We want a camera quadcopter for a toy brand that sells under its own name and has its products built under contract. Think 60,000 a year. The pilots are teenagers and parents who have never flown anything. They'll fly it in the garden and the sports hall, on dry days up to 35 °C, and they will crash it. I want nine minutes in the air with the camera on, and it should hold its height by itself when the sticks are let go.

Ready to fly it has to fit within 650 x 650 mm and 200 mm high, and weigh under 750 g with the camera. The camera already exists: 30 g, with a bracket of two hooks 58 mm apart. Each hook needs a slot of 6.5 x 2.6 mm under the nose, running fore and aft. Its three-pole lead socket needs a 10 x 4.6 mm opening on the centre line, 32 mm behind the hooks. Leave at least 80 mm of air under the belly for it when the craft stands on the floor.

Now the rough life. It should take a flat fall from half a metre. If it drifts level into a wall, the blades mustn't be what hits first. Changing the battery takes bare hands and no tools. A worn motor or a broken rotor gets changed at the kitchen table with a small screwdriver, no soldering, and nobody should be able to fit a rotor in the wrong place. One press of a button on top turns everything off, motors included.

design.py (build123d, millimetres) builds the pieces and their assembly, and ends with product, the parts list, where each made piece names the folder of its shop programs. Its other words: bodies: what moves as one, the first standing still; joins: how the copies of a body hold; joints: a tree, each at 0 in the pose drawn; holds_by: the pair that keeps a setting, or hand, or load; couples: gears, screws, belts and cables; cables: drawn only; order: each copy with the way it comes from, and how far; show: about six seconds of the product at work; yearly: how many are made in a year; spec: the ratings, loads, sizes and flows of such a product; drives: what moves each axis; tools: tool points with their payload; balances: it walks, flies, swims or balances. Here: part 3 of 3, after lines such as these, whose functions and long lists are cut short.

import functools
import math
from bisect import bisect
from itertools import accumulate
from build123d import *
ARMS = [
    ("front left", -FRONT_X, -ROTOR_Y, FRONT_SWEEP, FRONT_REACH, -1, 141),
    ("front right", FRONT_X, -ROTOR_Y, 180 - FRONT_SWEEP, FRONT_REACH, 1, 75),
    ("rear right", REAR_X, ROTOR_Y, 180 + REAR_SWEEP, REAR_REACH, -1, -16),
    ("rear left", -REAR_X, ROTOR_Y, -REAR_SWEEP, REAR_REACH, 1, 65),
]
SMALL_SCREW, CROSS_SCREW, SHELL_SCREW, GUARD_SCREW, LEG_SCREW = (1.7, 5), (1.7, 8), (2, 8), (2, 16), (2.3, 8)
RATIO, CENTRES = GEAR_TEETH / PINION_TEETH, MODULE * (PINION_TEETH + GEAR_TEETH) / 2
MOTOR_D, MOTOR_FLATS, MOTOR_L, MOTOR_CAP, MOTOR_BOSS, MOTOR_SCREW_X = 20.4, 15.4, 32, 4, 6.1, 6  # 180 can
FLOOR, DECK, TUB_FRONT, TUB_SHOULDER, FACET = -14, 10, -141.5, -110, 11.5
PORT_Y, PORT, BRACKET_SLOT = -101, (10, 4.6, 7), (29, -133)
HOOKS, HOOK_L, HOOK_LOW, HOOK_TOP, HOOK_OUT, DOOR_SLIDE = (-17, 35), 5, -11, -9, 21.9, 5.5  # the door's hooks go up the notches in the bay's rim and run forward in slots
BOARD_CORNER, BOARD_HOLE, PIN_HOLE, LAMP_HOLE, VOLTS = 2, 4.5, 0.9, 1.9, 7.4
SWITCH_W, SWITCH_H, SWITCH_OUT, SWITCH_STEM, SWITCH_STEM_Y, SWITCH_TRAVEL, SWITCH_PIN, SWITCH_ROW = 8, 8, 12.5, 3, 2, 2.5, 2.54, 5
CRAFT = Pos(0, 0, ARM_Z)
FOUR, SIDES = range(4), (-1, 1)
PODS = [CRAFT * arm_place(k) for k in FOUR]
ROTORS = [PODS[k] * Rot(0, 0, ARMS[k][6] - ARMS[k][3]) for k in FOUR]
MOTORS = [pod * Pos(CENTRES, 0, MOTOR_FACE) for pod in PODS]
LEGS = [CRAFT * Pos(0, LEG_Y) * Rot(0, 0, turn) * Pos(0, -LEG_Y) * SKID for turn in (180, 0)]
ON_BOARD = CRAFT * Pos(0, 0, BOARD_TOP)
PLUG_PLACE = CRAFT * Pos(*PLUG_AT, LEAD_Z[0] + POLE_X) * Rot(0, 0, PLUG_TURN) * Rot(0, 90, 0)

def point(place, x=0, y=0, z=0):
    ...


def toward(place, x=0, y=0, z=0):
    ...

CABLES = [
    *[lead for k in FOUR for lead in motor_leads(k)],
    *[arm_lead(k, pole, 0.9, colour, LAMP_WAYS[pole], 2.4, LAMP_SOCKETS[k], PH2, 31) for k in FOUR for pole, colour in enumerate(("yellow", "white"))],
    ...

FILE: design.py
# ======== Product

def copies(name, k, each=1):
    """The copies of a piece that belong to arm or side k."""
    return [f"{name}-{k * each + i + 1}" for i in range(each)]


def every(name, count):
    return copies(name, 0, count)


def one(name, k):
    return f"{name}-{k + 1}"


def propeller_of(k):
    return one("Clockwise propeller" if ARMS[k][5] < 0 else "Anticlockwise propeller", k // 2)


def tube_of(k):
    return one("Front tube" if k < 2 else "Rear tube", k % 2)


def put(names, way=None, travel=30):
    return {"put": [names] if isinstance(names, str) else names, **({"from": list(way), "travel": travel} if way else {})}


def group(name, steps, way, travel):
    return [{"group": name, "steps": steps}, put("@" + name, way, travel)]


ABOVE, BELOW = (0, 0, 1), (0, 0, -1)


def arm_steps(k):
    name, inward = ARMS[k][0], toward(PODS[k], 1)
    inner, outer, washers, pins = (copies(n, k, 2) for n in ("Bearing inner ring", "Bearing outer ring", "Thrust washer", "Drive pin"))
    screws = copies("Tube screw", k, 8)
    motor = [put([one("Motor", k), one("Motor shaft", k)]), put(one("Pinion", k), ABOVE, 10)]
    rotor = [put(one("Rotor shaft", k)), put(pins, toward(ROTORS[k], 1), 12), put(one("Main gear", k), BELOW, 40), put(washers[1], BELOW, 30)]
    # The shaft goes through the upper bearing while the tower is open below for a tubular anvil; a flat punch then pushes on both rings of the lower one, with the shaft's top on the anvil.
    drive = [put(one("Drive carrier", k)), put([outer[1], inner[1]], ABOVE, 8),
             *group(f"{name} motor", motor, BELOW, 35), put(copies("Motor screw", k, 2), ABOVE, 10),
             *group(f"{name} rotor", rotor, ABOVE, 35), put([outer[0], inner[0]], BELOW, 8), put(washers[0], BELOW, 6), put(one("Shaft clip", k), BELOW, 6)]
    cup = [put(one("Pod cup", k)), put(one("Lamp board", k), ABOVE, 15), put(one("Lamp screw", k), ABOVE, 18)]
    arm = [put(one("Pod housing", k)), *group(f"{name} drive", drive, BELOW, 65), put(copies("Carrier screw", k, 2), BELOW, 30),
           put(one("Pod socket", k), BELOW, 20), put(one("Motor plug", k + 4), BELOW, 12),
           put(one("Guard", k), toward(PODS[k], -1), 12), *group(f"{name} cup", cup, BELOW, 20), put([one("Cup screw", k), one("Guard screw", k)], BELOW, 32),
           put(tube_of(k), inward, 25), put(screws[:2], ABOVE, 10), put(screws[2:4], BELOW, 10),
           put(one("Arm collar", k), inward, 25), put(screws[4:6], ABOVE, 10), put(screws[6:], BELOW, 10)]
    return group(f"{name} arm", arm, ABOVE, 50)


def skid_steps(k):
    outward = toward(LEGS[k], 1)
    feet = copies("Foot", k, 2)
    steps = [put(one("Leg", k)), put(one("Skid rail", k), outward, 15), put(one("Saddle cap", k), outward, 12), put(copies("Saddle screw", k, 2), outward, 12),
             put(feet[0], (0, -1, 0), 22), put(feet[1], (0, 1, 0), 22)]
    return group(("left", "right")[k] + " skid", steps, BELOW, 15)


def rotor_copies(k):
    return [*(one(n, k) for n in ("Rotor shaft", "Main gear", "Shaft clip", "Propeller screw", "Spinner")), propeller_of(k),
            *(c for n in ("Bearing inner ring", "Thrust washer", "Drive pin") for c in copies(n, k, 2))]


def made(name, material, finish):
    return {name: {"folder": name.lower().replace(" ", "_"), "material": material, "finish": finish}}


def tapping(name, size):
    return {name: {"bought": f"TAPPING {size[0]}x{size[1]}"}}


def unit(bought, material, finish, grams, **more):
    return {"bought": bought, "material": material, "finish": finish, "grams": grams, **more}


BLACK, YELLOW, WHITE = "#141416 plastic", "#f7dc1e plastic", "#dcdcdc plastic"
MOTOR_NAME = "brushed DC motor 180, 7.4 V 35 W, 33600 rpm and 7 mN m at full load, with suppression capacitors"
BEARING_NAME, SWITCH_NAME = "ball bearing MR84ZZ 4 x 8 x 3", "PCB latching push switch 8 x 8, self-locking"
# At the rotor, in N m. Rated: 3.7 A and 6 W of loss in a motor, about 65 K in its open carrier; a front rotor takes 0.034 to hover with the camera.
RATED_TORQUE, FULL_TORQUE, FULL_RPM = 0.035, 0.045, 4800
ON_THE_BOARD = [*every("Motor socket", 4), *every("Lamp socket", 4), "Camera socket-1"]
PLUGS = [*every("Motor plug", 4), *every("Lamp plug", 4), "Camera plug-1"]

product = {
    "name": "Quadcopter",
    "yearly": 60000,
    "pieces": {
        **made("Belly", "ABS", BLACK), **made("Centre frame", "ABS", YELLOW), **made("Canopy", "ABS", BLACK),
        **made("Left fairing", "ABS", WHITE), **made("Right fairing", "ABS", WHITE), **made("Battery door", "ABS", BLACK), **made("Power button", "ABS", YELLOW),
        **made("Arm collar", "ABS", YELLOW), **made("Front tube", "aluminium 6063-T6", "#121214 paint"), **made("Rear tube", "aluminium 6063-T6", "#121214 paint"),
        **made("Pod housing", "ABS", YELLOW), **made("Pod cup", "ABS", YELLOW), **made("Guard", "PP", BLACK), **made("Drive carrier", "PBT-GF30", BLACK),
        **made("Pinion", "brass C360", "brass"), **made("Main gear", "acetal (POM)", "#e6e2d6 plastic"), **made("Rotor shaft", "stainless steel 304", "stainless steel"),
        **made("Clockwise propeller", "PP", "#242426 plastic"), **made("Anticlockwise propeller", "PP", "#242426 plastic"), **made("Spinner", "ABS", YELLOW),
        **made("Leg", "PC", BLACK), **made("Saddle cap", "ABS", BLACK), **made("Skid rail", "PA6", BLACK), **made("Foot", "TPE", "black rubber"),
        **made("Main board", "FR4", "green"), **made("Lamp board", "FR4", "white"), **made("Sensor collar", "foam", "black foam"), **made("Sensor cover", "foam", "black foam"),
        "Motor": unit(MOTOR_NAME, "steel", "zinc steel", 31, threads=[{"male": False, "d": 2, "pitch": 0.4, "from": [s * MOTOR_SCREW_X, 0, 0], "to": [s * MOTOR_SCREW_X, 0, -3.5]} for s in SIDES]),
        "Motor shaft": unit(MOTOR_NAME, "steel", "steel", 1),
        "Bearing outer ring": unit(BEARING_NAME, "bearing steel", "steel", 0.4),
        "Bearing inner ring": unit(BEARING_NAME, "bearing steel", "steel", 0.2),
        "Thrust washer": unit("shim washer 4 x 5.5 x 0.3", "steel", "steel", 0.03),
        "Shaft clip": unit("shaft circlip DIN 471 4 x 0.4, groove 3.8 x 0.5", "spring steel", "blackened spring steel", 0.043, flexible=True),
        "Drive pin": unit("slotted spring pin ISO 8752 1.5 x 6, heavy duty, 1.58 kN", "spring steel", "oiled spring steel", 0.05, flexible=True),
        "Board damper": unit("silicone damping grommet for a 4.5 mm hole in a 1.2 mm board, 30 Shore A", "silicone", "white silicone", 0.1),
        "Power switch": unit(SWITCH_NAME, "pa66", "black plastic", 0.84),
        "Switch stem": unit(SWITCH_NAME, "pom", "white plastic", 0.11),
        "Motor socket": unit("Molex Nano-Fit 105309 board socket, 2 poles, 6.5 A", "lcp", "black plastic", 0.4),
        "Pod socket": unit("Molex Nano-Fit wire-to-wire crimp socket, 2 poles, 6.5 A", "pa66", "black plastic", 0.4),
        "Motor plug": unit("Molex Nano-Fit 105307 crimp plug, 2 poles, 6.5 A", "pa66", "black plastic", 0.3),
        "Lamp socket": unit("JST PH board socket, 2 poles", "pa66", "white plastic", 0.15),
        "Lamp plug": unit("JST PH crimp plug, 2 poles", "pa66", "white plastic", 0.1),
        "Camera socket": unit("JST PH board socket, 3 poles", "pa66", "white plastic", 0.2),
        "Camera plug": unit("JST PH crimp plug, 3 poles", "pa66", "white plastic", 0.15),
        "Antenna": unit("wire antenna 2.4 GHz, quarter wave", "tinned copper wire", "tin", 0.15),
        "Camera port": unit("lead socket, 3 poles, 2.5 mm pitch", "pa66", "black plastic", 0.4),
        "Battery": unit("lithium polymer battery pack 2S 7.4 V 2400 mAh 25C, with 30 A over-current and under-voltage protection board, thermistor and balance lead", "foil pouch, lithium polymer", "silver foil", 122),
        "Supply plug": unit("HXT 4 mm bullet plug, 2 poles, 40 A, craft side", "pa66", "red plastic", 3.5),
        "Battery plug": unit("HXT 4 mm bullet plug, 2 poles, 40 A, pack side", "pa66", "red plastic", 3.5),
        "Motor screw": {"bought": "ISO7045 M2x4 with nylon locking patch"},
        "Board screw": unit("washer-head tapping screw PWA 1.7 x 8", "steel", "zinc steel", 0.27, threads=[{"male": True, "d": CROSS_SCREW[0], "pitch": -0.7, "from": [0, 0, 0], "to": [0, 0, -CROSS_SCREW[1]]}]),
        **tapping("Tube screw", SMALL_SCREW), **tapping("Lamp screw", SMALL_SCREW), **tapping("Guard screw", GUARD_SCREW), **tapping("Leg screw", LEG_SCREW),
        **tapping("Collar screw", LEG_SCREW), **tapping("Saddle screw", SHELL_SCREW), **tapping("Carrier screw", SHELL_SCREW), **tapping("Cup screw", SHELL_SCREW),
        **tapping("Frame screw", SHELL_SCREW), **tapping("Propeller screw", CROSS_SCREW), **tapping("Canopy screw", SHELL_SCREW),
    },
    "bodies": {
        "frame": ["Belly-1"],
        **{f"{ARMS[k][0]} rotor": rotor_copies(k) for k in FOUR},
        **{f"{ARMS[k][0]} armature": [one("Motor shaft", k), one("Pinion", k)] for k in FOUR},
        "button": ["Switch stem-1", "Power button-1"],
    },

    "joins": [
        *[[one(a, k), one(b, k), "press"] for k in FOUR for a, b in (("Pinion", "Motor shaft"), ("Main gear", "Rotor shaft"), ("Spinner", "Rotor shaft"), ("Pod socket", "Drive carrier"))],
        *[[tube_of(k), one(socket, k), "press"] for k in FOUR for socket in ("Pod housing", "Arm collar")],
        *[[c, one("Rotor shaft", k), "press"] for k in FOUR for c in copies("Drive pin", k, 2)],
        *[[c, one("Rotor shaft", k), "press"] for k in FOUR for c in copies("Bearing inner ring", k, 2)],
        *[[one("Shaft clip", k), one("Rotor shaft", k), "snap"] for k in FOUR],
        *[[c, one("Drive carrier", k), "press"] for k in FOUR for c in copies("Bearing outer ring", k, 2)],
        *[[c, one("Skid rail", k), "press"] for k in (0, 1) for c in copies("Foot", k, 2)],
        *[[c, "Main board-1", "solder"] for c in (*ON_THE_BOARD, "Power switch-1", "Antenna-1")],
        *[[a, b, "press"] for a, b in zip(PLUGS, ON_THE_BOARD)], *[[one("Motor plug", k + 4), one("Pod socket", k), "press"] for k in FOUR], ["Battery plug-1", "Supply plug-1", "press"],
        ["Power button-1", "Switch stem-1", "press"],  # a light push fit only, for the canopy keeps the button in
        ["Sensor collar-1", "Main board-1", "glue"], ["Sensor cover-1", "Sensor collar-1", "glue"], ["Camera port-1", "Belly-1", "glue"],
        ["Battery door-1", "Belly-1", "snap"],
    ],
    "joints": [
        *[{"name": f"{ARMS[k][0]} rotor", "type": "hinge", "on": "frame", "moves": f"{ARMS[k][0]} rotor", "at": point(PODS[k]), "axis": [0, 0, 1]} for k in FOUR],
        *[{"name": f"{ARMS[k][0]} motor", "type": "hinge", "on": "frame", "moves": f"{ARMS[k][0]} armature", "at": point(MOTORS[k]), "axis": [0, 0, 1]} for k in FOUR],
        {"name": "power button", "type": "slide", "on": "frame", "moves": "button", "at": point(ON_BOARD, z=SWITCH_OUT), "axis": [0, 0, -1], "range": [0, SWITCH_TRAVEL], "holds_by": ["Switch stem-1", "Power switch-1"]},
    ],
    "couples": [{"follows": f"{ARMS[k][0]} motor", "drive": f"{ARMS[k][0]} rotor", "ratio": -RATIO, "between": [one("Pinion", k), one("Main gear", k)]} for k in FOUR],
    "drives": [{"joint": f"{ARMS[k][0]} rotor", "by": [one("Motor", k), one("Motor shaft", k)], "rated": RATED_TORQUE, "peak": FULL_TORQUE, "speed": FULL_RPM * 6, "brake": False} for k in FOUR],
    "tools": [{"on": "Belly-1", "at": point(CRAFT, 0, BRACKET_SLOT[1], FLOOR), "payload_kg": 0.03}],  # the camera's bracket
    "balances": True,
    "cables": CABLES,
    "order": [
        put("Belly-1"), put("Camera port-1", BELOW, 10),
        # Each harness comes with its socket, plugs and lamp on, and is drawn through pod, tube and collar as the arm is built
        *[step for k in FOUR for step in arm_steps(k)], put(every("Collar screw", 8), ABOVE, 25),
        put("Centre frame-1", ABOVE, 35), put(["Left fairing-1", "Right fairing-1"], ABOVE, 20), put(every("Frame screw", 5), ABOVE, 18),
        *group("controller", [put("Main board-1"), put([*ON_THE_BOARD, "Antenna-1"], ABOVE, 10), put(["Power switch-1", "Switch stem-1"], ABOVE, 10),
                              put("Sensor collar-1", ABOVE, 12), put("Sensor cover-1", ABOVE, 12), put(every("Board damper", 4), ABOVE, 8)], ABOVE, 25),
        put(every("Board screw", 4), ABOVE, 20), put(PLUGS, ABOVE, 12), put("Power button-1", ABOVE, 10),
        put("Canopy-1", ABOVE, 40), put(every("Canopy screw", 3), BELOW, 35),
        *skid_steps(0), *skid_steps(1), put(every("Leg screw", 8), BELOW, 12),
        put([propeller_of(k) for k in FOUR], ABOVE, 40), *[put(one("Propeller screw", k), toward(ROTORS[k], 0, 1), 12) for k in FOUR], put(every("Spinner", 4), ABOVE, 14),
        # The supply plug comes on its leads with the controller, and the battery plug with the pack; they are mated below the bay and laid in it
        {"group": "plug", "steps": [put("Supply plug-1"), put("Battery plug-1", toward(PLUG_PLACE, z=1), 10)]},
        {"put": ["@plug"], "path": [[0, 5, 0], [0, 0, -25]]}, put("Battery-1", BELOW, 25),
        {"put": ["Battery door-1"], "path": [[0, DOOR_SLIDE, 0], [0, 0, -15]]},
    ],
    "show": [
        {"move": {"power button": SWITCH_TRAVEL}, "seconds": 0.4},
        {"move": {"power button": 1}, "light": True, "seconds": 0.4},
        {"move": {f"{ARMS[k][0]} rotor": ARMS[k][5] * 540 for k in FOUR}, "seconds": 1.7},
        {"move": {f"{ARMS[k][0]} rotor": ARMS[k][5] * 3600 for k in FOUR}, "seconds": 3.5, "steady": True},
    ],
    # The mass is an estimate: 635 g in flight, less the 30 g camera.
    "spec": {"grams": 605, "volts": VOLTS, "watts": 76, "run_hours": 0.15,
             "loads": [{"on": one("Pod housing", k), "newtons": 2.6, "way": [0, 0, 1]} for k in FOUR]},
}
